**Kick-off: rooster weather vane**

Our garden and hardware dealers want a traditional rooster vane for cupolas, garages and houses. It has a rooster modelled in relief on both sides, on an arrow that turns above four fixed compass letters, and two ornamental globes on the mast. We plan 400 a year. Works cost should stay under 90 dollars, packed with its fasteners.

**Size.** 700 to 900 mm high when fitted, with an arrow of 500 to 650 mm. Letters at least 75 mm tall, so they read from the ground. No more than 3 kg, because one person fits it from a ladder.

**Mounting.** Our dealers' smallest cupola has a flat top 250 mm square, and the mount must stand wholly on it. Customers will also want it on a plain roof slope of up to 45 degrees or astride a garage ridge. The mast must stand plumb in each case. The installer brings number 12 round-head wood screws (5.5 mm shank) with 12 mm sealing washers, and drives them into solid timber.

**Function.**
- The arrow turns all the way round in both directions and points into the wind.
- Standing crosswise and dry, it starts to turn in a wind of 2.5 m/s.
- The letters can be set to north whatever way the mount faces, and stand square to each other within 2 degrees.

**Weather.** It stays outdoors all year in rain, frost and sun, and nobody will climb up to oil it. In a gust of 40 m/s nothing may slip, bend for good or lift off.

Processes and suppliers are open. Please show me the main alternatives you weighed, and say plainly where a target is missed.

The designer's answer:

**What the gust asks**

A 40 m/s gust has a pressure of 0.5 x 1.225 x 40² = 980 Pa. With the vane held crosswise, I take 30 N on the rooster and 22 N on the arrow. Globes, letters and mast add to that. I treat the whole gust as 84 N at the mast's top, 433 mm above the joint where the mast is set plumb. That joint must hold 84 x 0.433 = 36 N m.

At the roof, 512 mm below the mast's top, the moment is 43 N m. Three feet on a circle of 100 mm radius give a lever of 150 mm, so one screw may be pulled with 43 / 0.15 = 290 N. A screw in a rafter or solid block can take that; sheathing alone is not enough.

**Aluminium, cast in sand**

Relief on both sides rules out cut sheet. Pressed halves need dies, and even a 10,000 dollar set adds 25 dollars to each of the first 400 vanes. Sand casting on matchplates suits this number and the 90 dollar aim. Bronze casts well, but the turning vane, estimated at 1.05 kg in aluminium, would alone pass 3 kg.

The castings are A356, used as cast to save heat treatment. Yield is then only 85 MPa, and sections are sized for it. Each casting is drawn from one parting plane, with drafted or rounded edges, and has 2 mm of stock where clutch faces and the top of the lower letter bar's hub are milled.

**One clutch instead of hinged legs**

Hinged legs could straddle a ridge. But each hinge would have to hold about 290 N x 77 mm = 22 N m, and each adds faces to mill and a bolt to tighten. I choose fixed legs and one joint. A ridge then needs a level block, which is still to be designed.

The joint is a 46 mm ball in three slices: a front bracket with two legs, the mast foot's disc, 15 mm thick, and a rear bracket with one leg. An M8 bolt at 20 N m gives about 20 / (0.2 x 0.008) = 12.5 kN. The disc's faces are sunk inside 26 mm, so they grip at their rims, at mean radii of 18.3 and 16.5 mm. At a friction of 0.2 they hold 0.2 x 12,500 x 0.0349 = 87 N m. I estimate 69 N m once the faces have bedded in.

A disc gripped on one face only would hold 46 N m new and about 36 N m bedded in, which leaves no margin.

The mast swings 62 degrees each way before its base collar meets a leg. The tripod is turned so that the slope falls across the bolt. A 21 mm washer, 4 mm thick, keeps the pressure on the rear casting at 12,500 / 283 = 44 MPa. The bolt's 12 mm of thread in front has about 260 mm² in shear: 12,500 / 260 = 48 MPa, where as-cast metal yields at about 49. It needs a steel insert, which isn't in the model yet.

The legs are 18 mm thick. At the root, 290 N x 77 mm over 573 mm³ is 39 MPa; with side loads I estimate 50 to 60 MPa.

**A drawn mast in a cast foot**

Foot and mast in one casting would be a slender piece, to be turned along its length for everything that slides over it. Instead, the mast is 20 mm drawn 6061-T6 bar. Its middle step keeps the bar's own skin, and the top is turned to 16 mm, so all pieces slide on from above.

A 15.9 mm spigot, 50 mm long, is bonded with epoxy into the foot and held by a 4 mm spring pin. At its shoulder, 84 N x 326 mm over 395 mm³ gives 69 MPa. In the corner I estimate 130 MPa, against a yield of 240. The cast foot around the spigot's end sees 84 N x 376 mm over 915 mm³, or 35 MPa of its 85.

**A pivot that starts in light air**

Side wind acts about 30 mm behind the pin on the rooster and 85 mm behind on the arrow. At 40 m/s that makes 30 x 30 + 22 x 85 = 2,770 N mm, and it falls with the square of the speed.

Resting the hub on a flat ring on the mast's end costs about 0.3 x 10.3 N x 6.7 mm = 21 N mm. The vane would then start at 40 x √(21 / 2,770) = 3.5 m/s, which is too late. Ball bearings need seals and cost more.

So the 10 mm stainless pin has a crown of 15 mm radius, and the flat floor of an acetal liner rests on it. Friction is then estimated at 4.5 N mm, and the start at 1.6 m/s. The liner runs dry and reaches 47 mm down the pin to stop tipping. The socket opens downward and sheds rain.

Side friction grows with imbalance, so the arrowhead is 42 mm thick at its ridge and the tail 3.2 mm between its ribs. I estimate the centre of mass 5 mm behind the pin. A keeper screw's tip stands clear in a groove of the pin, so the vane turns freely but cannot lift off.

With epoxy alone, the pin itself could lift out of the mast, and the vane could fall on someone. So a 3 mm spring pin crosses both, 17 mm below the mast's end. It is 14 mm long in the 16 mm mast, so its ends are sunk and the globes slide past. In the gust the vane's moment there is 30 x 212 + 22 x 72 = 7,940 N mm. Over the drilled mast's 242 mm³ that is 33 MPa. The pivot pin still carries about a third of it, over 48 mm³, which is 55 MPa. Three times as much at the holes' edges would stay under the yields, 240 for the mast and about 200 for the pin.

**Letters as two flat bars**

A one-piece cross has letters in two upright planes and cannot be drawn from a plain two-part mould. Two bars can each be cast flat. Each has half of the hub's height and a notch for the other's arms, so all four letters stand level. A cup-point set screw in each hub bites into a groove in the mast, and the bar does not drop when the screw is eased.

Two cast notches would let the bars stand about 3 degrees out of square, against the 2 allowed. So the upper bar's notch is milled from the solid, 6.4 mm wide, and the lower bar's arms are milled from 8 to 6 mm where they lie in it. Over the hub's 32 mm, the bars can then turn 0.4 / 32 = 0.0125 rad, or 0.7 degrees. That leaves 1.3 degrees for the milling and for arms that aren't cast quite straight.

**Globes, collars and bought parts**

The globes are spun from 1 mm 3003 sheet and anodised. The upper rim closes over the lower, so rain runs past the seam. Two turned collars sit below and above the large globe, and the lower one covers the joint of mast and foot. The small globe rests on the mast's upper shoulder. Castings, mast and collars are enamelled, with seats and threads masked.

Bolt, washers, spring pins, set screws and M4 button screws are standard stainless parts.

**From bench to roof**

1. On the bench: bond and pin the mast into its foot, bond in the pivot pin, drill it together with the mast and drive in its spring pin, press the liner into the arrow and close the globes.
2. Put the foot between the brackets and fit the bolt loosely.
3. Screw the feet down, plumb the mast and tighten.
4. Slide on collar, large globe, collar, east-west bar and north-south bar. As each bar goes on, start its set screw into the groove to hold it up. Aim the bars, then lock them.
5. Add the small globe. Screw the rooster to the arrow, lower the vane onto its pin and fit the keeper screw.

**Check against the brief**

- Height: met, 814 mm. Arrow: met, 573 mm.
- Letters: met, 84 mm tall or more. Mass: met without the ridge block, about 2.45 kg. That leaves 0.55 kg for the block; a solid wooden one can take it past 3 kg.
- Cupola top: met; the feet lie within a 223 mm circle.
- Roof screws: met, with 6 mm holes and 14 mm seats.
- Plumb on a level top and on slopes to 45 degrees: met, when the slope falls across the bolt.
- Astride a ridge: missed. It needs a level block. The kit must include one before release, of 0.55 kg at most, that the installer can fit to the ridge's pitch; its form and fixing have to be worked out, and it adds cost and weight.
- Turning all round: met, with 3 mm under the hub. Pointing into the wind: met, as side wind acts behind the pin.
- Letters to any heading: met. Square within 2 degrees: not shown yet; the milled notch allows 0.7, and the first castings must be measured to see that milling and arms keep within the other 1.3.
- Start at 2.5 m/s: to be tested; 1.6 m/s calculated.
- Gust of 40 m/s: to be tested, including the bolt's thread in aluminium, which has no real margin without its insert. The other sums above leave a margin.
- Years outdoors without oil: to be tested.
- Works cost: not costed. Quotes for the whole kit must be held against the 90 dollars before release. Matchplates, as-cast metal, a single clutch and standard screws serve it. Milling the letter bars and pinning the pivot add to it.

Weak spots still open: stainless screws sit in aluminium, where thread-locking compound seals the small ones but the clutch bolt still needs a sealant against corrosion, and the globes and collars are loose on the mast and need a way to keep them from wearing. Both have to be worked out. The clutch bolt stands out behind the ball.

Two more changes are still due before release: the ridge block and the thread insert, which the model doesn't have yet.

design.py (build123d, millimetres) builds the pieces and their assembly, and ends with product, the parts list, where each made piece names the folder of its shop programs. Its other words: bodies: what moves as one, the first standing still; joins: how the copies of a body hold; joints: a tree, each at 0 in the pose drawn; holds_by: the pair that keeps a setting, or hand, or load; stops: copies that meet at the end of a range; order: each copy with the way it comes from, and how far; show: about six seconds of the product at work; stands: false if it is held, hung or bolted down; mounted: what a wall, door or bench holds; yearly: how many are made in a year; spec: the ratings, loads, sizes and flows of such a product.

FILE: design.py
from math import atan, cos, degrees, radians, sin, sqrt, tan

from build123d import *


# Foundry; the castings are used as cast (yield 85 MPa)
DRAFT = 8  # on the edges of letters, tail and head
SLOPE = 0.05  # draft of shoulders and ends, as rise over run
STOCK = 2  # on faces that are milled
PLAY = 0.5  # of all that slides over the mast
BOND = 0.1  # play of a seat that is bonded with epoxy
POINT = 118  # drill point
LEAD = 0.5  # lead-in on ends that go into a hole, three times as long

# Heights above the soles
CLUTCH_Z = 79
LOWER_STEP_Z = 186
LETTERS_Z = 365
UPPER_STEP_Z = 435
ARROW_Z = 567

# Tripod
BALL_R = 23
FOOT_CIRCLE_R = 100
LEG_ANGLE = 120
FOOT_R, FOOT_Z = 11.5, 3  # the knobs are milled underneath to soles 22 across, which bear on the roof
ROOF_HOLE_D, ROOF_SEAT_D, ROOF_SEAT_Z = 6, 14, 12  # for number 12 round-head wood screws on sealing washers
FOOT_DROP = CLUTCH_Z - FOOT_Z
FOOT_X, FOOT_Y = FOOT_CIRCLE_R * sin(radians(LEG_ANGLE)), FOOT_CIRCLE_R * cos(radians(LEG_ANGLE))
LEG = [(4, -11), (35, -16), (54, -46), (73, -54), (FOOT_CIRCLE_R, -FOOT_DROP)]  # reach and height from the ball's centre
REAR_LEG = [(4, -10), (33, -26), *LEG[2:]]  # its hip lies lower, under the bolt's washer
LEG_D, LEG_BENDS, LEG_BLEND = 18, (24, 12, 45), 5  # radii of hip, knee and shin, and of the blend into the ball

# Clutch
FRONT_FACE_Y, REAR_FACE_Y = -3, 12  # the front slice is the thicker, for its blind thread
RELIEF_R, RELIEF_CORNER = 24.5, 1.5  # room for the brackets beside the disc
RECESS_D = 26  # the disc's milled faces grip at their rims only
BOLT_D, BOLT_L, BOLT_HOLE_D = 8, 45, 9  # A4-80, tightened to 20 N m
BOLT_CORE_D, BOLT_THREAD_L, BOLT_DRILL_L = 6.8, 15.6, 17.5  # drilled with a flat floor; the bolt enters 12
BOLT_SEAT_D, BOLT_SEAT_Y = 22, 24
WASHER_D, WASHER_T = 12.7, 2
FLAT_WASHER_BORE, FLAT_WASHER_D, FLAT_WASHER_T = 8.4, 21, 4  # DIN 7349, spreads the bolt's load on the aluminium
TILT = 62  # each way, until the base collar meets a leg

# Mast: a drawn bar, bonded and pinned in a cast foot; the lower globe collar covers the joint
LOWER_D, MIDDLE_D, UPPER_D = 23, 20, 16
BASE_COLLAR_D, BASE_COLLAR_LOW, BASE_COLLAR_TOP, BASE_COLLAR_EDGE, BASE_COLLAR_ROOT = 34, 15, 28, 3, 2
SPIGOT_D, SPIGOT_L, SPIGOT_CORNER = 16, 50, 1
CROSS_PIN_D, CROSS_PIN_L, CROSS_PIN_WALL, CROSS_PIN_DROP = 4, 16, 0.8, 30  # ISO 8752, driven in from behind
GROOVE_CORNER = 1.5

# Pivot: the pin's crown carries the vane on the floor of an acetal liner, whose wall takes the side load
HUB_GAP = 3
PIN_D, PIN_HOLE_L, PIN_CROWN_R, PIN_EDGE = 10, 25, 15, 1.5
SOCKET_D, LINER_TIGHT, LINER_L, LINER_BORE, LINER_DEPTH = 13.5, 0.08, 50, 10.5, 47
KEEPER_L, KEEPER_DROP, KEEPER_PAD_D, KEEPER_SEAT = 8, 16, 11, 12  # a screw in the back of the hub keeps the vane on
KEEPER_GROOVE_D, KEEPER_GROOVE_W, KEEPER_HOLE_D = 6, 6, 5  # its tip stands clear in the pin's groove
LOCK_PIN_D, LOCK_PIN_L, LOCK_PIN_WALL, LOCK_PIN_DROP = 3, 14, 0.6, 17  # ISO 8752, through mast and pivot pin, with sunk ends

# Collars and globes
COLLAR_H, COLLAR_WIDE_R, COLLAR_NARROW_R, BEAD_R = 12, 13, 12, 4.5
SHEET, LAP, POLE_CORNER = 1, 3, 3
FLARE = 0.6  # an upper rim is spun so much wider, and rolled shut on the lower one
LARGE_R, LARGE_H = 38.5, 38.5  # radius and depth of the upper shell; the lower one fits inside its rim
SMALL_R, SMALL_H = 24, 24

# Compass bars; each letter is drawn about its own middle
HEADING = 49  # of north, from +x
BAR_L, ARM_W, LETTER_T = 410, 13, 8
LETTER_HUB_D, LETTER_HUB_H = 32, 24
SWEEP_R, SWEEP_X, SWEEP_H = 24, 32, 16  # the arms sweep into their own half of the hub only, so that the bars nest
NOTCH_PLAY, NOTCH_DRAFT = 0.5, 1.5  # play on each side of an arm
FIT_T, FIT_PLAY, FIT_CORNER = 6, 0.2, 3  # the lower bar's arms are milled thinner, to fit a milled notch in the upper bar
SET_D, SET_L, SET_CUP_D, SET_Y = 5, 8, 2.5, 16  # ISO 4029
GROOVE_D, GROOVE_W = 16, 6  # the set screws bear in grooves, so eased letters turn without dropping
LETTER_N = [(-45, 42), (-20, 42), (21, -16), (21, 30), (10, 30), (10, 42), (45, 42), (45, 30), (35, 30), (35, -42),
            (22, -42), (-20, 18), (-20, -30), (-10, -30), (-10, -42), (-45, -42), (-45, -30), (-34, -30), (-34, 30), (-45, 30)]
HALF_E = [(-29, 0), (-29, 29), (-38, 29), (-38, 42), (38, 42), (38, 18), (24, 18), (24, 29), (-13, 29), (-13, 6.5), (12, 6.5), (12, 0)]
HALF_W = [(0, 42), (5, 42), (19, -13), (30, 30), (20, 30), (20, 42), (51, 42), (51, 30), (43, 30), (24, -42), (14, -42), (0, 12)]
S_SPINE, S_SLANT, S_BOWL_R, S_TOP, S_TOP_R, S_STROKE, S_SERIF = 18, 15, 15.5, 14, 36, 14, (14, 30)
ARM_TO = {"N": 133, "S": 169, "E": 146, "W": 126}  # where each arm ends in its letter

# Arrow, about the pivot at the shaft's middle
POINT_X, TAIL_X, SHAFT_D = 258, -316, 14
HEAD_L, HEAD_W, HEAD_T, HEAD_EDGE_T = 82, 56, 42, 14  # a thick head and a thin tail balance the vane on its pin
TAIL_L, TAIL_W, TAIL_T, TAIL_SWEEP = 140, 71, 3.2, 25
BARBS, BARB_PITCH, BARB_W, BARB_T, RIM_W, RIM_T = 10, 11.5, 11, 5, 4, 5.5
HUB_D, HUB_DROP, BOSS_D, BOSS_H = 20, 52, 31, 18
BRACE_D, BRACE_X, BRACE_DROP = 11, 65, 42
SEAT_X0, SEAT_X1, SEAT_Y, SEAT_W = -67, 44, 7.5, 13
SEAT_STOCK = 0.4  # linished off the rooster's seat and the keeper's pad
SCREW_X = (-56, 33)
SCREW_D, SCREW_L, SCREW_HOLE_D, SCREW_SEAT_Y = 4, 12, 4.5, 12.5
TOE_CUT_D, TOE_CUT_OUT = 40, 15.5  # the toes are milled flat under the screws' heads
SCREW_CORE_D, SCREW_THREAD_L, SCREW_DRILL_L = 3.3, 9.5, 11.5

# Rooster, in the arrow's frame. Rows along a feather or limb: x, y, width, and thickness where it isn't a feather's
# The far side mirrors the near one
# Tips end 3 thick at least, so that they fill in sand
TAIL_FEATHERS = [
    [(-34, 122, 13), (-41, 152, 20), (-52, 188, 24), (-66, 214, 23), (-91, 225, 23), (-116, 216, 22), (-131, 193, 19), (-137, 173, 14), (-139, 159, 6)],
    [(-38, 126, 12), (-54, 162, 17), (-71, 184, 19), (-92, 191, 19), (-111, 186, 14), (-127, 174, 10), (-138, 162, 5)],
    [(-36, 122, 11), (-59, 155, 16), (-75, 170, 17), (-93, 175, 17), (-110, 169, 14), (-120, 160, 9), (-123, 151, 3)],
    [(-34, 121, 10), (-62, 149, 14), (-84, 160, 17), (-102, 157, 15), (-113, 150, 10), (-118, 142, 3)],
    [(-32, 124, 10), (-58, 144, 12), (-78, 149, 12), (-97, 145, 12), (-109, 134, 11), (-112, 122, 5)],
    [(-30, 122, 10), (-56, 137, 13), (-76, 140, 13), (-93, 133, 12), (-100, 122, 10), (-102, 108, 4)],
    [(-32, 120, 10), (-59, 130, 12), (-77, 130, 13), (-87, 121, 13), (-89, 109, 11), (-86, 98, 4)],
    [(-36, 119, 10), (-56, 123, 14), (-72, 118, 16), (-79, 105, 16), (-80, 95, 11), (-80, 87, 4)]]
TAIL_WEB = [(-45, 120), (-48, 170), (-72, 184), (-92, 188), (-96, 172), (-108, 164), (-95, 152), (-100, 138), (-86, 122), (-80, 98), (-58, 88)]
FEATHER_T, FEATHER_CROWN = 2.5, 0.2  # a feather is so thick, and so much of its width more
WEB_T = 3  # ties the tail's feathers together
WING_FEATHERS = [
    [(-24, 128, 8, 7), (-48, 120, 13, 10), (-63, 110, 13, 8), (-70, 97, 12, 7), (-72, 86, 9, 5), (-72, 77, 3, 3)],
    [(2, 136, 10, 11), (-24, 124, 15, 14), (-45, 112, 15, 12), (-58, 98, 15, 9), (-62, 83, 12, 6), (-63, 71, 5, 4)],
    [(18, 137, 10, 13), (0, 127, 15, 18), (-22, 114, 16, 16), (-44, 100, 15, 12), (-53, 87, 12, 9), (-55, 74, 5, 4)],
    [(26, 130, 10, 14), (5, 118, 15, 19), (-18, 105, 16, 17), (-39, 92, 15, 12), (-48, 78, 12, 8), (-49, 62, 4, 4)],
    [(30, 123, 10, 14), (10, 110, 15, 19), (-12, 97, 16, 17), (-30, 87, 14, 13), (-44, 77, 6, 5)],
    [(34, 116, 10, 12), (14, 101, 14, 18), (-5, 89, 15, 17), (-22, 81, 13, 13), (-38, 74, 6, 6)]]
COMB = [
    [(39, 214, 8), (23, 213, 10), (11, 211, 3)],
    [(41, 217, 10), (26, 223, 9), (14, 224, 3)],
    [(42, 216, 12), (29, 230, 11), (18, 239, 3)],
    [(45, 214, 12), (38, 233, 12), (29, 246, 3)],
    [(45, 213, 11), (47, 231, 11), (47, 243, 3)],
    [(51, 209, 10), (56, 226, 10), (54, 239, 3)],
    [(56, 206, 6), (61, 215, 7), (63, 224, 3)]]
BEAK = [(46, 208, 14, 9), (59, 205, 12, 8), (70, 202, 3, 3)]
WATTLE = [(53, 203, 5, 6), (56, 193, 13, 12), (58, 182, 16, 14), (57, 175, 12, 11), (56, 170, 4, 4)]
SHANKS = [
    [(-29, 78, 22, 7), (-33, 60, 19, 10), (-34, 47, 13, 10), (-35, 34, 11, 10), (-36, 21, 11, 10), (-37, 10, 18, 11)],
    [(-4, 88, 24, 8), (-2, 70, 25, 11), (-2, 55, 17, 11), (3, 39, 11, 10), (8, 23, 12, 10), (11, 10, 19, 11)]]
FEET = [
    [(-66, 8, 6, 6), (-58, 8, 14, 13), (-38, 8, 19, 14), (-20, 8, 15, 13), (-7, 8, 6, 8)],
    [(-12, 8, 6, 6), (-2, 8, 15, 13), (13, 8, 17, 14), (32, 8, 13, 13), (43, 7, 5, 7)]]
ARCH_X, ARCH_H, ARCH_D = -43, 2.5, 12  # under the rear foot
EYE, EYE_R = (48, 208, 4), 3
# Rows across the body from rump to crown: a point of the back, a point of the breast, thickness
BODY = [(-62, 97, -52, 73, 4), (-57, 122, -32, 46, 10), (-38, 139, -11, 56, 14), (-17, 142, 13, 72, 16), (-2, 149, 42, 94, 18),
        (7, 160, 63, 121, 19), (12, 172, 63, 155, 17), (17, 188, 55, 179, 14), (21, 202, 57, 199, 13), (29, 213, 56, 212, 11),
        (39, 220, 47, 220, 5)]

# Worked out
MAST_TOP_Z = ARROW_Z - HUB_DROP - HUB_GAP
FOOT_TOP = LOWER_STEP_Z - CLUTCH_Z
SPIGOT_HOLE_L = SPIGOT_L + 2
SOCKET_L = LINER_L - LEAD / tan(radians(POINT / 2))  # the liner's lead-in seats in the drilled point
LARGE_SEAM_Z = LOWER_STEP_Z + COLLAR_H + LARGE_H - SHEET
SMALL_SEAM_Z = UPPER_STEP_Z + SMALL_H - SHEET
FRONT_LEAN = degrees(atan(-FOOT_Y / FOOT_DROP))  # the front legs lie in one plane through the ball's centre
FRONT_PARTING = Plane.XZ.rotated((-FRONT_LEAN, 0, 0))
BASE = (Align.CENTER, Align.CENTER, Align.MIN)
TOP = (Align.CENTER, Align.CENTER, Align.MAX)


def point_length(d):
    return d / 2 / tan(radians(POINT / 2))


def blind_hole(d, depth):
    """A drilled hole along +z, with the drill's point."""
    with BuildPart(mode=Mode.PRIVATE) as hole:
        with BuildSketch(Plane.XZ):
            Polygon((0, -1), (d / 2, -1), (d / 2, depth), (0, depth + point_length(d)), align=None)
        revolve()
    return hole.part


def groove(outer_d, floor_d, width):
    """Half the section of a turned groove about y = 0."""
    with BuildSketch(mode=Mode.PRIVATE) as cut:
        with Locations(((floor_d + outer_d) / 2, 0)):
            RectangleRounded(outer_d, width, GROOVE_CORNER)
    return cut.sketch


def roof_hole():
    """Up from a sole: the screw's hole and the flat seat of its head."""
    with BuildPart(mode=Mode.PRIVATE) as hole:
        Cylinder(ROOF_HOLE_D / 2, 2 * ROOF_SEAT_Z)
        with Locations((0, 0, ROOF_SEAT_Z)):
            Cylinder(ROOF_SEAT_D / 2, LEG_D, align=BASE)
    return hole.part


def oval(centre, across, width, thick):
    plane = Plane(centre, x_dir=across, z_dir=across.cross(Vector(0, 0, 1)))
    return Wire([Edge.make_ellipse(width / 2, thick / 2, plane)])


def plume(rows):
    """A feather or limb: oval sections along a curve in the parting plane."""
    points = [Vector(row[:2]) for row in rows]
    sections = []
    for k, (x, y, width, *thick) in enumerate(rows):
        way = sum((b - a).normalized() for a, b in list(zip(points, points[1:]))[max(k - 1, 0):k + 1])
        sections.append(oval(points[k], Vector(-way.Y, way.X), width, thick[0] if thick else FEATHER_T + FEATHER_CROWN * width))
    return Solid.make_loft(sections)


def plaque(outline, thick, edge):
    """A flat casting, drafted both ways from the parting plane, with round edges."""
    with BuildPart(mode=Mode.PRIVATE) as plate:
        extrude(outline, thick / 2, dir=(0, 0, 1))
        draft(plate.faces().group_by(Axis.Z)[1], Plane.XY, DRAFT)
        fillet(plate.edges().group_by(Axis.Z)[-1], edge)
        mirror(about=Plane.XY)
    return plate.part


def cast_rooster():
    trunk = [oval(Vector(x0 + x1, y0 + y1) / 2, chord := Vector(x1 - x0, y1 - y0), chord.length, thick) for x0, y0, x1, y1, thick in BODY]
    with BuildPart() as rooster:
        with BuildSketch():
            Polygon(*TAIL_WEB, align=None)
        extrude(amount=WEB_T / 2, both=True)
        add(Solid.make_loft(trunk))
        add([plume(rows) for rows in [*WING_FEATHERS, *TAIL_FEATHERS, BEAK, WATTLE, *COMB, *SHANKS, *FEET]])
        with Locations(*[(EYE[0], EYE[1], side * EYE[2]) for side in (1, -1)]):
            Sphere(EYE_R)
    return rooster.part


def make_rooster():
    with BuildPart() as rooster:
        add(cast_rooster())
        split(bisect_by=Plane.ZX.offset(SEAT_Y))
        with Locations((ARCH_X, SEAT_Y + ARCH_H - ARCH_D / 2)):
            Cylinder(ARCH_D / 2, 2 * SEAT_W, mode=Mode.SUBTRACT)
        for way, x in zip((-1, 1), SCREW_X):
            with Locations((x + way * TOE_CUT_OUT, SCREW_SEAT_Y)):
                Cylinder(TOE_CUT_D / 2, 5, rotation=(-90, 0, 0), align=BASE, mode=Mode.SUBTRACT)
            with Locations((x, SCREW_SEAT_Y)):
                Cylinder(SCREW_HOLE_D / 2, SCREW_L, rotation=(-90, 0, 0), mode=Mode.SUBTRACT)
    return rooster.part


def cast_arrow():
    head_x, fork_x, root_x = POINT_X - HEAD_L, TAIL_X + TAIL_SWEEP, TAIL_X + TAIL_L
    with BuildSketch() as head:
        Polygon((POINT_X + 6, 0), (head_x - 2, HEAD_W / 2 + 2), (head_x + 5, 0), (head_x - 2, -HEAD_W / 2 - 2), align=None)
        fillet(head.vertices(), 3)
    with BuildSketch() as tail:
        Polygon((fork_x, 0), (root_x + 6, 0), (root_x - TAIL_SWEEP, TAIL_W / 2), (TAIL_X - 2, TAIL_W / 2), align=None)
        mirror(about=Plane.XZ)
        fillet(tail.vertices(), 2.5)
    with BuildSketch() as rim:
        with Locations((TAIL_X + (TAIL_L - TAIL_SWEEP) / 2 + 0.5, (TAIL_W - RIM_W) / 2 - 0.5)):
            SlotOverall(TAIL_L - TAIL_SWEEP - 1, RIM_W)
    with BuildPart() as barbs:
        with BuildSketch(Plane.XZ):
            with Locations(*[(fork_x + 2 + (k + 0.5) * BARB_PITCH, 0) for k in range(BARBS)]):
                Ellipse(BARB_W / 2, BARB_T / 2)
        slant = Vector(-TAIL_SWEEP - 1, (TAIL_W - RIM_W) / 2 - 0.5)
        extrude(amount=slant.length, dir=slant.normalized())
        add(plaque(rim.sketch, RIM_T, 1))
        mirror(about=Plane.XZ)
    with BuildPart() as arrow:
        add([plaque(tail.sketch, TAIL_T, 1), barbs.part])
        with BuildSketch():  # shaft, running on as the tail's quill
            Polygon((fork_x + 1, 0), (head_x + 12, 0), (head_x + 7.5, SHAFT_D / 2 + 5.5), (head_x, SHAFT_D / 2),
                    (root_x, SHAFT_D / 2), (root_x - 10, 4.8), (fork_x + 4, 3.8), align=None)
        revolve(axis=Axis.X)
        add(plaque(head.sketch, HEAD_EDGE_T, 1.5))
        for x, width, thick in ((head_x + 4.5, 10, HEAD_EDGE_T + 1), (head_x + 8, HEAD_W - 7, HEAD_T), (POINT_X - 8, 5, HEAD_EDGE_T - 0.5)):
            with BuildSketch(Plane.YZ.offset(x)):  # the head's ridge
                Polygon(*[(side * y, side * z) for side in (1, -1)
                          for y, z in ((width / 2, 1 - HEAD_EDGE_T / 2), (width / 2, HEAD_EDGE_T / 2 - 1), (0, thick / 2))], align=None)
        loft(ruled=True)
        with BuildSketch() as hub:
            Polygon((0, -HUB_DROP), (BOSS_D / 2, SLOPE * BOSS_D / 2 - HUB_DROP), (BOSS_D / 2, BOSS_H - HUB_DROP - 2),
                    (HUB_D / 2, BOSS_H - HUB_DROP + 2), (HUB_D / 2, 0), (0, 5), align=None)
            fillet(hub.vertices().filter_by(lambda v: v.X > 1), 3)
        revolve(axis=Axis.Y)
        with Locations((0, -KEEPER_DROP)):
            Cone(KEEPER_PAD_D / 2, KEEPER_PAD_D / 2 + 1, KEEPER_SEAT + SEAT_STOCK, align=TOP)
        for side in (1, -1):
            way = Vector(side * BRACE_X, BRACE_DROP)
            with Locations(Plane((0, -BRACE_DROP, 0), z_dir=way)):
                Cylinder(BRACE_D / 2, way.length, align=BASE)
        with BuildSketch() as seat:  # pad for the rooster
            with Locations(((SEAT_X0 + SEAT_X1) / 2, (SEAT_Y + SEAT_STOCK) / 2)):
                Trapezoid(SEAT_X1 - SEAT_X0 + 6, SEAT_Y + SEAT_STOCK, 65)
        extrude(amount=SEAT_W / 2, both=True, taper=3)
    return arrow.part


def make_arrow():
    with BuildPart() as arrow:
        add(cast_arrow())
        with Locations(((SEAT_X0 + SEAT_X1) / 2, SEAT_Y + STOCK, 0)):
            Box(SEAT_X1 - SEAT_X0 + 10, 2 * STOCK, 2 * SEAT_W, mode=Mode.SUBTRACT)
        with Locations(*[Plane((x, SEAT_Y, 0), z_dir=(0, -1, 0)) for x in SCREW_X]):
            add(blind_hole(SCREW_CORE_D, SCREW_DRILL_L), mode=Mode.SUBTRACT)
            Cylinder(SCREW_D / 2, SCREW_THREAD_L, align=BASE, mode=Mode.SUBTRACT)
        with Locations(Plane.ZX.offset(-HUB_DROP)):
            add(blind_hole(SOCKET_D, SOCKET_L), mode=Mode.SUBTRACT)
        with Locations((0, -KEEPER_DROP, -KEEPER_SEAT)):
            Cylinder(KEEPER_PAD_D / 2 + 1, STOCK, align=TOP, mode=Mode.SUBTRACT)
            Cylinder(SCREW_D / 2, KEEPER_SEAT, align=BASE, mode=Mode.SUBTRACT)
    return arrow.part


def make_liner():
    """From its mouth."""
    r = (SOCKET_D + LINER_TIGHT) / 2
    with BuildPart() as liner:
        with BuildSketch(Plane.XZ):
            Polygon((LINER_BORE / 2, 0), (r, 0), (r, LINER_L - 3 * LEAD), (SOCKET_D / 2 - LEAD, LINER_L), (0, LINER_L),
                    (0, LINER_DEPTH), (LINER_BORE / 2, LINER_DEPTH), align=None)
        revolve()
        with Locations(Plane.ZX.shift_origin((0, 0, HUB_DROP - KEEPER_DROP))):
            Cylinder(KEEPER_HOLE_D / 2, SOCKET_D, align=BASE, mode=Mode.SUBTRACT)
    return liner.part


def letter(points, mirror_about=None):
    with BuildSketch(mode=Mode.PRIVATE) as sign:
        Polygon(*reversed(points), align=None)
        if mirror_about:
            mirror(about=mirror_about)
    return sign.sketch


def letter_s():
    with BuildLine(mode=Mode.PRIVATE) as path:
        spine = PolarLine((0, 0), S_SPINE, 180 - S_SLANT)
        bowl = JernArc(spine @ 1, spine % 1, S_BOWL_R, S_SLANT - 180)
        top = PolarLine(bowl @ 1, S_TOP, 0)
        hook = JernArc(top @ 1, top % 1, S_TOP_R, -46)
    with BuildSketch(mode=Mode.PRIVATE) as sign:
        SlotArc(path.wire(), S_STROKE)
        with Locations(hook @ 1 + (1.5, 5)):
            Rectangle(*S_SERIF)
        add(sign.sketch.rotate(Axis.Z, 180))
    return sign.sketch


def corners(face):
    edges = face.outer_wire().order_edges()
    sharp = [b @ 0 for a, b in zip([edges[-1], *edges], edges) if (a % 1).get_angle(b % 0) > 5]
    return [v for v in face.vertices() if any((Vector(v) - p).length < 0.01 for p in sharp)]

def cast_bar(names, side):
    """Two letters on their arms, and the half of the hub above (side 1) or below (-1) the arms' middle."""
    signs = {"N": letter(LETTER_N), "S": letter_s(), "E": letter(HALF_E, Plane.XZ), "W": letter(HALF_W, Plane.YZ)}
    hub_r, bore_r = LETTER_HUB_D / 2, (MIDDLE_D + PLAY) / 2
    stock = STOCK if side < 0 else 0  # the lower hub is milled on top, beside its arms
    with BuildSketch() as outline:
        for way, name in zip((-1, 1), names):
            with Locations((way * (BAR_L - signs[name].bounding_box().size.X) / 2, 0)):
                add(signs[name])
            with Locations((way * ARM_TO[name] / 2, 0)):
                Rectangle(ARM_TO[name], ARM_W)
        with Locations((0, side * SWEEP_H / 2)):
            Rectangle(2 * SWEEP_X, SWEEP_H)
        with Locations(*[(way * SWEEP_X, side * (ARM_W / 2 + SWEEP_R)) for way in (-1, 1)]):
            Circle(SWEEP_R, mode=Mode.SUBTRACT)
        fillet(corners(outline.face()), 2.5)
    with BuildPart() as bar:
        add(plaque(outline.sketch, LETTER_T, 1.5))
        with BuildSketch(Plane.ZY) as hub:
            Polygon(*[(r, side * y) for r, y in ((0, -SLOPE * bore_r - stock), (hub_r, SLOPE * (hub_r - bore_r) - stock),
                                                 (hub_r, LETTER_HUB_H - SLOPE * hub_r), (0, LETTER_HUB_H))], align=None)
            fillet(hub.vertices().sort_by_distance((0, 0, 0))[-1], 3)
        revolve(axis=Axis.Y)
        fillet(bar.edges(Select.NEW).filter_by(lambda e: hub_r - 1 < abs(e.center().X) < hub_r + 1), 2.5)
        if side < 0:
            with BuildSketch():  # notch for the upper bar's arms; the upper bar's own notch is milled
                RectangleRounded(LETTER_T + 2 * NOTCH_PLAY, ARM_W + 2 * NOTCH_PLAY, 1.5)
            extrude(amount=hub_r + 1, both=True, taper=-NOTCH_DRAFT, mode=Mode.SUBTRACT)
    return bar.part


def drilled_bar(names, side):
    casting = cast_bar(names, side)
    with BuildPart() as bar:
        add(casting)
        Cylinder((MIDDLE_D + PLAY) / 2, 3 * LETTER_HUB_H, rotation=(90, 0, 0), mode=Mode.SUBTRACT)
        with Locations((0, side * SET_Y, 0)):
            Cylinder(SET_D / 2, LETTER_HUB_D, align=TOP, mode=Mode.SUBTRACT)
        if side > 0:  # milled notch
            Box(FIT_T + 2 * FIT_PLAY, ARM_W + 2 * NOTCH_PLAY, 2 * LETTER_HUB_D, mode=Mode.SUBTRACT)
        else:  # the hub's top and the arms' flanks, milled in one go
            with BuildSketch(Plane.XZ):
                with Locations(*[(0, way * (FIT_T + LETTER_HUB_D) / 2) for way in (-1, 1)]):
                    RectangleRounded(LETTER_HUB_D + 10, LETTER_HUB_D, FIT_CORNER)
            extrude(amount=ARM_W, dir=(0, 1, 0), mode=Mode.SUBTRACT)
    return bar.part


def make_north_south_bar():
    return drilled_bar("SN", 1)

def make_east_west_bar():
    return drilled_bar("WE", -1)


def relief(radius, taper=0):
    """A round pocket with a rounded corner, from its floor along +z."""
    with BuildPart(mode=Mode.PRIVATE) as pocket:
        with BuildSketch():
            Circle(radius)
        extrude(amount=BALL_R, taper=-taper)
        fillet(pocket.edges().sort_by(Axis.Z)[0], RELIEF_CORNER)
    return pocket.part


def clutch_faces(stock=0):
    return Plane.XZ.offset(stock - FRONT_FACE_Y), Plane.ZX.offset(REAR_FACE_Y + stock)


def cast_mast_foot():
    """Clutch disc, base collar and shank, about the clutch bolt."""
    collar_r, shank_r = BASE_COLLAR_D / 2, LOWER_D / 2
    with BuildPart() as foot:
        Sphere(BALL_R, rotation=(90, 0, 0))
        with BuildSketch(Plane.XZ) as side:
            Polygon((0, 0), (collar_r, BASE_COLLAR_LOW), (collar_r, BASE_COLLAR_TOP), (shank_r, BASE_COLLAR_TOP + SLOPE * (collar_r - shank_r)),
                    (shank_r, FOOT_TOP + STOCK), (0, FOOT_TOP + STOCK + SLOPE * shank_r), align=None)
            edge, root = side.vertices().sort_by(Axis.Y)[2:4]
            fillet(edge, BASE_COLLAR_EDGE)
            fillet(side.vertices().sort_by_distance(root)[0], BASE_COLLAR_ROOT)
        revolve()
        with Locations(*clutch_faces(STOCK)):
            add(relief(RELIEF_R - STOCK / 2, taper=2), mode=Mode.SUBTRACT)
    return foot.part


def make_mast_foot():
    with BuildPart() as foot:
        add(cast_mast_foot())
        split(bisect_by=Plane.XY.offset(FOOT_TOP), keep=Keep.BOTTOM)
        with Locations(*clutch_faces()):
            add(relief(RELIEF_R), mode=Mode.SUBTRACT)
        with Locations(*clutch_faces(-RELIEF_CORNER)):
            add(relief(RECESS_D / 2), mode=Mode.SUBTRACT)
        Cylinder(BOLT_HOLE_D / 2, 2 * BALL_R, rotation=(90, 0, 0), mode=Mode.SUBTRACT)
        with Locations(Plane.YX.offset(-FOOT_TOP)):
            add(blind_hole(SPIGOT_D, SPIGOT_HOLE_L), mode=Mode.SUBTRACT)
            Cone(SPIGOT_D / 2 + SPIGOT_CORNER, 0, SPIGOT_D / 2 + SPIGOT_CORNER, align=BASE, mode=Mode.SUBTRACT)
        with Locations(Plane.ZX.shift_origin((0, 0, FOOT_TOP - CROSS_PIN_DROP))):
            Cylinder(CROSS_PIN_D / 2, LOWER_D, align=BASE, mode=Mode.SUBTRACT)
    return foot.part


def make_mast():
    """From the shoulder that stands on the foot."""
    spigot_r, step, top = (SPIGOT_D - BOND) / 2, UPPER_STEP_Z - LOWER_STEP_Z, MAST_TOP_Z - LOWER_STEP_Z
    with BuildPart() as mast:
        with BuildSketch(Plane.XZ) as side:
            Polygon((0, -SPIGOT_L), (spigot_r - LEAD, -SPIGOT_L), (spigot_r, 3 * LEAD - SPIGOT_L), (spigot_r, 0), (MIDDLE_D / 2, 0),
                    (MIDDLE_D / 2, step), (UPPER_D / 2, step), (UPPER_D / 2, top), (0, top), align=None)
            fillet(side.vertices().sort_by_distance((0, 0, 0))[0], SPIGOT_CORNER)
            with Locations(*[(0, LETTERS_Z - LOWER_STEP_Z + y) for y in (-SET_Y, SET_Y)]):
                add(groove(MIDDLE_D, GROOVE_D, GROOVE_W), mode=Mode.SUBTRACT)
        revolve()
        with Locations(Plane.YX.offset(-top)):
            add(blind_hole(PIN_D + BOND, PIN_HOLE_L), mode=Mode.SUBTRACT)
        with Locations((0, 0, top - LOCK_PIN_DROP)):
            Cylinder(LOCK_PIN_D / 2, MIDDLE_D, rotation=(90, 0, 0), mode=Mode.SUBTRACT)
        with Locations((0, 0, -CROSS_PIN_DROP)):
            Cylinder(CROSS_PIN_D / 2, MIDDLE_D, rotation=(90, 0, 0), mode=Mode.SUBTRACT)
    return mast.part


def bracket(points, sides):
    """The ball with a leg to each of the sides, lying in the parting plane."""
    with BuildPart(mode=Mode.PRIVATE) as half:
        Sphere(BALL_R, rotation=(0, 0, 90))
        for side in sides:
            with BuildLine() as path:
                FilletPolyline(*[(side * x, y) for x, y in points], radius=LEG_BENDS)
            with BuildSketch(Plane(path.wire() @ 0, x_dir=(0, 0, 1), z_dir=path.wire() % 0)):
                Circle(LEG_D / 2)
            sweep(path=path.wire())
        fillet(half.edges().filter_by(GeomType.BSPLINE).filter_by(lambda e: abs((e @ 0.5).length - BALL_R) < 0.01), LEG_BLEND)
        for side in sides:
            with Locations((side * points[-1][0], points[-1][1])):
                Sphere(FOOT_R, rotation=(0, 0, 90 - 90 * side))
    return half.part


def cast_front_bracket(stock=STOCK):
    points = [(r * FOOT_X / FOOT_CIRCLE_R, z / cos(radians(FRONT_LEAN))) for r, z in LEG]
    with BuildPart() as front:
        add(FRONT_PARTING * bracket(points, (1, -1)))
        split(bisect_by=Plane.ZX.offset(FRONT_FACE_Y + stock), keep=Keep.BOTTOM)
    return front.part


def cast_rear_bracket(stock=STOCK):
    boss_r, root_y, boss_y = FLAT_WASHER_D / 2, REAR_FACE_Y + STOCK, BOLT_SEAT_Y + stock
    with BuildPart() as rear:
        add(Plane.YZ * bracket(REAR_LEG, (1,)))
        split(bisect_by=Plane.ZX.offset(REAR_FACE_Y - stock))
        with BuildSketch():  # boss for the washer
            Polygon((0, root_y), (boss_r + (BOLT_SEAT_Y - root_y) / 2, root_y), (boss_r, BOLT_SEAT_Y), (boss_r, boss_y),
                    (0, boss_y + SLOPE * boss_r), align=None)
        revolve(axis=Axis.Y)
    return rear.part


def make_front_bracket():
    with BuildPart() as front:
        add(cast_front_bracket(stock=0))
        split(bisect_by=Plane.XY.offset(-CLUTCH_Z))
        with Locations(clutch_faces()[0]):
            Cylinder(BOLT_CORE_D / 2, BOLT_DRILL_L, align=BASE, mode=Mode.SUBTRACT)
            Cylinder(BOLT_D / 2, BOLT_THREAD_L, align=BASE, mode=Mode.SUBTRACT)
        with Locations((FOOT_X, FOOT_Y, -CLUTCH_Z), (-FOOT_X, FOOT_Y, -CLUTCH_Z)):
            add(roof_hole(), mode=Mode.SUBTRACT)
    return front.part


def make_rear_bracket():
    with BuildPart() as rear:
        add(cast_rear_bracket(stock=0))
        split(bisect_by=Plane.XY.offset(-CLUTCH_Z))
        with Locations(Plane.ZX.offset(BOLT_SEAT_Y)):
            Cylinder(BOLT_HOLE_D / 2, 2 * BALL_R, mode=Mode.SUBTRACT)
            Cylinder(BOLT_SEAT_D / 2, BALL_R, align=BASE, mode=Mode.SUBTRACT)
        with Locations((0, FOOT_CIRCLE_R, -CLUTCH_Z)):
            add(roof_hole(), mode=Mode.SUBTRACT)
    return rear.part


def turned(section):
    with BuildPart() as piece:
        revolve(Plane.XZ * section)
    return piece.part


def pin_section():
    """From the mast's top; the lead-in seats in the drilled point."""
    r, tip, end = PIN_D / 2, HUB_GAP + LINER_DEPTH, -PIN_HOLE_L - point_length(BOND + 2 * LEAD)
    rim = (r, tip - PIN_CROWN_R + sqrt(PIN_CROWN_R**2 - r**2))
    with BuildSketch() as section:
        with BuildLine():
            Polyline((0, tip), (0, end), (r - LEAD, end), (r, end + 3 * LEAD), rim)
            RadiusArc(rim, (0, tip), -PIN_CROWN_R)
        make_face()
        fillet(section.vertices().sort_by_distance(rim)[0], PIN_EDGE)
        with Locations((0, HUB_GAP + HUB_DROP - KEEPER_DROP)):
            add(groove(PIN_D, KEEPER_GROOVE_D, KEEPER_GROOVE_W), mode=Mode.SUBTRACT)
    return section.sketch


def make_pivot_pin():
    blank = turned(pin_section())
    with BuildPart() as pin:
        add(blank)
        with Locations((0, 0, -LOCK_PIN_DROP)):
            Cylinder(LOCK_PIN_D / 2, 2 * PIN_D, rotation=(90, 0, 0), mode=Mode.SUBTRACT)
    return pin.part


def globe_collar_section():
    """Two beads; the wider one lies against the globe, at z = 0."""
    bore_r, middle = (MIDDLE_D + PLAY) / 2, COLLAR_H / 2
    with BuildSketch() as section:
        with BuildLine():
            wide = RadiusArc((COLLAR_WIDE_R, 0), (COLLAR_WIDE_R, middle), -BEAD_R)
            narrow = RadiusArc((COLLAR_NARROW_R, middle + 1), (COLLAR_NARROW_R, COLLAR_H), -BEAD_R)
            Line(wide @ 1, narrow @ 0)
            Polyline(narrow @ 1, (bore_r, COLLAR_H), (bore_r, 0), wide @ 0)
        make_face()
    return section.sketch


def make_globe_collar():
    return turned(globe_collar_section())


def dome_section(radius, depth, inset, flare=0):
    """Half of a dome with a straight rim and a flat pole, so many sheets inside the globe's outside."""
    radius, depth = radius - inset * SHEET, depth - inset * SHEET
    pole = (sqrt(radius**2 - (depth - LAP) ** 2), depth)
    with BuildSketch() as section:
        with BuildLine():
            Polyline(pole, (0, depth), (0, 0), (radius + flare, 0), (radius, LAP))
            RadiusArc((radius, LAP), pole, -radius)
        make_face()
        fillet(section.vertices().sort_by_distance(pole)[0], POLE_CORNER)
    return section.sketch


def shell(radius, depth, inset, mast_d, flare=0):
    outside, inside = (turned(dome_section(radius, depth, k, flare)) for k in (inset, inset + 1))
    with BuildPart() as half:
        add(outside)
        add(inside, mode=Mode.SUBTRACT)
        Hole((mast_d + PLAY) / 2)
    return half.part


def make_large_globe_top():
    return shell(LARGE_R, LARGE_H, 0, MIDDLE_D)


def make_large_globe_bottom():
    return shell(LARGE_R, LARGE_H, 1, MIDDLE_D)


def make_small_globe_top():
    return shell(SMALL_R, SMALL_H, 0, UPPER_D)


def make_small_globe_bottom():
    return shell(SMALL_R, SMALL_H, 1, UPPER_D)


def socket_screw(side, key, key_depth):
    top = side[-1][1]
    with BuildPart() as screw:
        with BuildSketch(Plane.XZ):
            Polygon(*side, (0, top), align=None)
        revolve()
        with BuildSketch(Plane.XY.offset(top)):
            RegularPolygon(key / 2, 6, major_radius=False)
        extrude(amount=-key_depth, mode=Mode.SUBTRACT)
    return screw.part


def make_clutch_bolt():
    return socket_screw([(0, -BOLT_L), (BOLT_D / 2, -BOLT_L), (BOLT_D / 2, 0), (6.5, 0), (6.5, BOLT_D)], 6, 4.4)


def make_set_screw():
    cup_r = SET_CUP_D / 2
    return socket_screw([(0, cup_r / 2 - SET_L), (cup_r, -SET_L), (SET_D / 2, SET_D / 2 - cup_r - SET_L), (SET_D / 2, 0)], 2.5, 2.3)


def button_screw(length):
    with BuildPart() as screw:
        add(socket_screw([(0, -length), (SCREW_D / 2, -length), (SCREW_D / 2, 0), (3.8, 0), (3.8, 2.2)], 2.5, 1.3))
        fillet(screw.faces().sort_by(Axis.Z)[-1].outer_wire().edges(), 2)
    return screw.part


def make_ornament_screw():
    return button_screw(SCREW_L)


def make_keeper_screw():
    return button_screw(KEEPER_L)


def spring_pin(d, length, wall):
    with BuildPart() as pin:
        Cylinder(d / 2, length, align=TOP)
        chamfer(pin.edges().filter_by(GeomType.CIRCLE), wall / 2)
        Hole(d / 2 - wall)
        Box(d, 0.5, length, align=(Align.MIN, Align.CENTER, Align.MAX), mode=Mode.SUBTRACT)
    return pin.part


def make_cross_pin():
    return spring_pin(CROSS_PIN_D, CROSS_PIN_L, CROSS_PIN_WALL)


def make_lock_pin():
    return spring_pin(LOCK_PIN_D, LOCK_PIN_L, LOCK_PIN_WALL)


def make_flat_washer():
    with BuildPart() as washer:
        Cylinder(FLAT_WASHER_D / 2, FLAT_WASHER_T, align=BASE)
        Hole(FLAT_WASHER_BORE / 2)
    return washer.part


def make_lock_washer():
    with BuildPart() as washer:
        Cylinder(WASHER_D / 2, WASHER_T, align=BASE)
        Hole(WASHER_D / 2 - WASHER_T)
        with Locations(Location((WASHER_D / 2, 0, WASHER_T / 2), (30, 0, 0))):
            Box(WASHER_D / 2, 0.3, 4 * WASHER_T, mode=Mode.SUBTRACT)
    return washer.part


if __name__ == "__main__":
    upright, flipped, rearward = Rot(90, 0, 0), Rot(180, 0, 0), Rot(-90, 0, 0)
    clutch, vane = Pos(0, 0, CLUTCH_Z), Pos(0, 0, ARROW_Z)
    north, east = (Pos(0, 0, LETTERS_Z) * Rot(0, 0, turn) * upright for turn in (HEADING, HEADING - 90))
    globe_collar, set_screw, ornament_screw = make_globe_collar(), make_set_screw(), make_ornament_screw()
    assembly = Compound(children=[
        clutch * make_front_bracket(),  # Front bracket-1
        clutch * make_rear_bracket(),  # Rear bracket-1
        clutch * Pos(0, BOLT_SEAT_Y, 0) * rearward * make_flat_washer(),  # Flat washer-1
        clutch * Pos(0, BOLT_SEAT_Y + FLAT_WASHER_T, 0) * rearward * make_lock_washer(),  # Lock washer-1
        clutch * Pos(0, BOLT_SEAT_Y + FLAT_WASHER_T + WASHER_T, 0) * rearward * make_clutch_bolt(),  # Clutch bolt-1
        clutch * make_mast_foot(),  # Mast foot-1
        Pos(0, 0, LOWER_STEP_Z) * make_mast(),  # Mast-1
        Pos(0, LOWER_D / 2, LOWER_STEP_Z - CROSS_PIN_DROP) * rearward * make_cross_pin(),  # Cross pin-1
        Pos(0, 0, MAST_TOP_Z) * make_pivot_pin(),  # Pivot pin-1
        Pos(0, LOCK_PIN_L / 2, MAST_TOP_Z - LOCK_PIN_DROP) * rearward * make_lock_pin(),  # Lock pin-1
        Pos(0, 0, LOWER_STEP_Z + COLLAR_H) * flipped * globe_collar,  # Globe collar-1
        Pos(0, 0, LARGE_SEAM_Z) * flipped * make_large_globe_bottom(),  # Large globe bottom-1
        Pos(0, 0, LARGE_SEAM_Z - LAP) * make_large_globe_top(),  # Large globe top-1
        Pos(0, 0, LARGE_SEAM_Z - LAP + LARGE_H) * globe_collar,  # Globe collar-2
        east * make_east_west_bar(),  # East west bar-1
        north * make_north_south_bar(),  # North south bar-1
        east * Pos(0, -SET_Y, -GROOVE_D / 2 - SET_L) * flipped * set_screw,  # Set screw-1
        north * Pos(0, SET_Y, -GROOVE_D / 2 - SET_L) * flipped * set_screw,  # Set screw-2
        Pos(0, 0, SMALL_SEAM_Z) * flipped * make_small_globe_bottom(),  # Small globe bottom-1
        Pos(0, 0, SMALL_SEAM_Z - LAP) * make_small_globe_top(),  # Small globe top-1
        vane * upright * make_arrow(),  # Arrow-1
        vane * Pos(0, 0, -HUB_DROP) * make_liner(),  # Liner-1
        vane * Pos(0, KEEPER_SEAT, -KEEPER_DROP) * rearward * make_keeper_screw(),  # Keeper screw-1
        vane * upright * make_rooster(),  # Rooster-1
        *[vane * Pos(x, 0, SCREW_SEAT_Y) * ornament_screw for x in SCREW_X],  # Ornament screw
    ])

ENAMEL, ANODISED = "#939393 paint", "#939393 anodised aluminium"
UP, BACK = [0, 0, 1], [0, 1, 0]


def made(name, material, finish=ENAMEL, **more):
    return {name: {"folder": name.lower().replace(" ", "_"), "material": material, "finish": finish, **more}}


def stainless(name, bought, **more):
    return {name: {"bought": bought, "material": "stainless steel", "finish": "stainless steel", **more}}


def behind(turn):
    return [-sin(radians(turn)), cos(radians(turn)), 0]


product = {
    "name": "Rooster weather vane",
    "yearly": 400,
    "pieces": {
        **made("Front bracket", "aluminium A356"),
        **made("Rear bracket", "aluminium A356"),
        **made("Mast foot", "aluminium A356"),
        **made("East west bar", "aluminium A356"),
        **made("North south bar", "aluminium A356"),
        **made("Arrow", "aluminium A356"),
        **made("Rooster", "aluminium A356"),
        **made("Mast", "aluminium 6061-T6"),
        **made("Globe collar", "aluminium 6061-T6"),
        **made("Large globe top", "aluminium 3003-H14", ANODISED, set=True),
        **made("Large globe bottom", "aluminium 3003-H14", ANODISED),
        **made("Small globe top", "aluminium 3003-H14", ANODISED, set=True),
        **made("Small globe bottom", "aluminium 3003-H14", ANODISED),
        **made("Pivot pin", "stainless steel 303", "stainless steel"),
        **made("Liner", "acetal (POM)", "black plastic"),
        **stainless("Clutch bolt", f"ISO4762 M{BOLT_D}x{BOLT_L}"),
        **stainless("Flat washer", "thick washer M8, DIN 7349, 8.4 x 21 x 4", grams=9),
        **stainless("Lock washer", "spring lock washer M8, DIN 7980, square section, 8.1 x 12.7 x 2", grams=1),
        **stainless("Cross pin", "slotted spring pin ISO 8752 4 x 16, heavy duty", grams=1),
        **stainless("Lock pin", "slotted spring pin ISO 8752 3 x 14, heavy duty", grams=0.5),
        # These screws go in with medium thread-locking compound, which is not listed
        **stainless("Set screw", f"set screw with cup point, ISO 4029 M{SET_D}x{SET_L}", grams=1,
                    threads=[{"male": True, "d": SET_D, "pitch": 0.8, "from": [0, 0, 0], "to": [0, 0, -SET_L]}]),
        **stainless("Ornament screw", f"ISO7380 M{SCREW_D}x{SCREW_L}"),
        **stainless("Keeper screw", f"ISO7380 M{SCREW_D}x{KEEPER_L}")},
    "bodies": {
        # Until the bolt is tight or the feet are screwed down, each bracket swings about the bolt by itself
        "tripod": ["Front bracket-1", "Rear bracket-1", "Clutch bolt-1", "Flat washer-1", "Lock washer-1"],
        "mast": ["Mast foot-1", "Mast-1", "Cross pin-1", "Pivot pin-1", "Lock pin-1", "Globe collar-1", "Globe collar-2",
                 "Large globe bottom-1", "Large globe top-1", "Small globe bottom-1", "Small globe top-1"],
        "letters": ["East west bar-1", "North south bar-1", "Set screw-1", "Set screw-2"],
        "vane": ["Arrow-1", "Liner-1", "Keeper screw-1", "Rooster-1", "Ornament screw-1", "Ornament screw-2"]},
    "joins": [
        ["Mast-1", "Mast foot-1", "glue"],
        ["Cross pin-1", "Mast foot-1", "press"],
        ["Cross pin-1", "Mast-1", "press"],
        ["Pivot pin-1", "Mast-1", "glue"],
        ["Lock pin-1", "Mast-1", "press"],
        ["Lock pin-1", "Pivot pin-1", "press"],
        ["Liner-1", "Arrow-1", "press"],
        ["Large globe top-1", "Large globe bottom-1", "crimp"],
        ["Small globe top-1", "Small globe bottom-1", "crimp"],
        # The upper globe collar and the small globe also only rest, captive on the mast; they have no join here
        ["Globe collar-1", "Mast foot-1", "rests"],
        ["Large globe bottom-1", "Globe collar-1", "rests"]],
    "joints": [
        {"name": "plumb", "type": "hinge", "on": "tripod", "moves": "mast", "at": [0, 0, CLUTCH_Z], "axis": [0, 1, 0], "range": [-TILT, TILT],
         "holds_by": ["Mast foot-1", "Front bracket-1"]},  # the rear bracket grips the disc too
        {"name": "north", "type": "hinge", "on": "mast", "moves": "letters", "at": [0, 0, LETTERS_Z], "axis": UP,
         "holds_by": ["Set screw-1", "Mast-1"]},  # each bar is locked by a set screw of its own
        {"name": "wind", "type": "hinge", "on": "mast", "moves": "vane", "at": [0, 0, ARROW_Z - HUB_DROP], "axis": UP, "holds_by": "load"}],
    "stops": [{"joint": "plumb", "at": at, "between": ["Mast foot-1", "Front bracket-1"]} for at in (-TILT, TILT)],

    "order": [
        {"put": ["Mast foot-1"]},
        {"put": ["Mast-1"], "from": UP, "travel": 55},
        {"put": ["Cross pin-1"], "from": BACK, "travel": 20},
        {"put": ["Pivot pin-1"], "from": UP, "travel": 30},
        {"put": ["Lock pin-1"], "from": BACK, "travel": 20},
        {"put": ["Front bracket-1"], "from": [0, -1, 0], "travel": 30},
        {"put": ["Rear bracket-1"], "from": BACK, "travel": 30},
        {"put": ["Flat washer-1"], "from": BACK, "travel": 20},
        {"put": ["Lock washer-1"], "from": BACK, "travel": 20},
        {"put": ["Clutch bolt-1"], "from": BACK, "travel": 60},
        {"put": ["Globe collar-1"], "from": UP, "travel": 400},
        {"group": "large globe", "steps": [{"put": ["Large globe bottom-1"]}, {"put": ["Large globe top-1"], "from": UP, "travel": 20}]},
        {"put": ["@large globe"], "from": UP, "travel": 390},
        {"put": ["Globe collar-2"], "from": UP, "travel": 310},
        {"put": ["East west bar-1"], "from": UP, "travel": 260},
        {"put": ["Set screw-1"], "from": behind(HEADING - 90), "travel": 15},
        {"put": ["North south bar-1"], "from": UP, "travel": 260},
        {"put": ["Set screw-2"], "from": behind(HEADING), "travel": 15},
        {"group": "small globe", "steps": [{"put": ["Small globe bottom-1"]}, {"put": ["Small globe top-1"], "from": UP, "travel": 20}]},
        {"put": ["@small globe"], "from": UP, "travel": 150},
        {"group": "vane", "steps": [{"put": ["Arrow-1"]}, {"put": ["Liner-1"], "from": [0, 0, -1], "travel": 55},
                                    {"put": ["Rooster-1"], "from": UP, "travel": 40},
                                    {"put": ["Ornament screw-1", "Ornament screw-2"], "from": UP, "travel": 22}]},
        {"put": ["@vane"], "from": UP, "travel": 70},
        {"put": ["Keeper screw-1"], "from": BACK, "travel": 15}],
    "show": [{"move": {"wind": 70}, "seconds": 1.2}, {"move": {"wind": -40}, "seconds": 1.4},
             {"move": {"wind": 385}, "seconds": 2.8}, {"move": {"wind": 360}, "seconds": 0.8}],
    "stands": False,
    "mounted": ["Front bracket-1", "Rear bracket-1"],  # by three wood screws that the installer supplies
    "spec": {"size": [584, None, 813], "grams": 2450,
             "loads": [{"on": "Rooster-1", "newtons": 30, "way": [0, 1, 0], "at": [-30, 0, ARROW_Z + 140]},  # a gust of 40 m/s, crosswise
                       {"on": "Arrow-1", "newtons": 22, "way": [0, 1, 0], "at": [-85, 0, ARROW_Z]},
                       # The whole gust, 36 N m at the clutch, stands as one force at the mast's top
                       *[{"on": "Mast-1", "newtons": 84, "way": way, "at": [0, 0, MAST_TOP_Z]} for way in ([1, 0, 0], [0, 1, 0])]]},
}
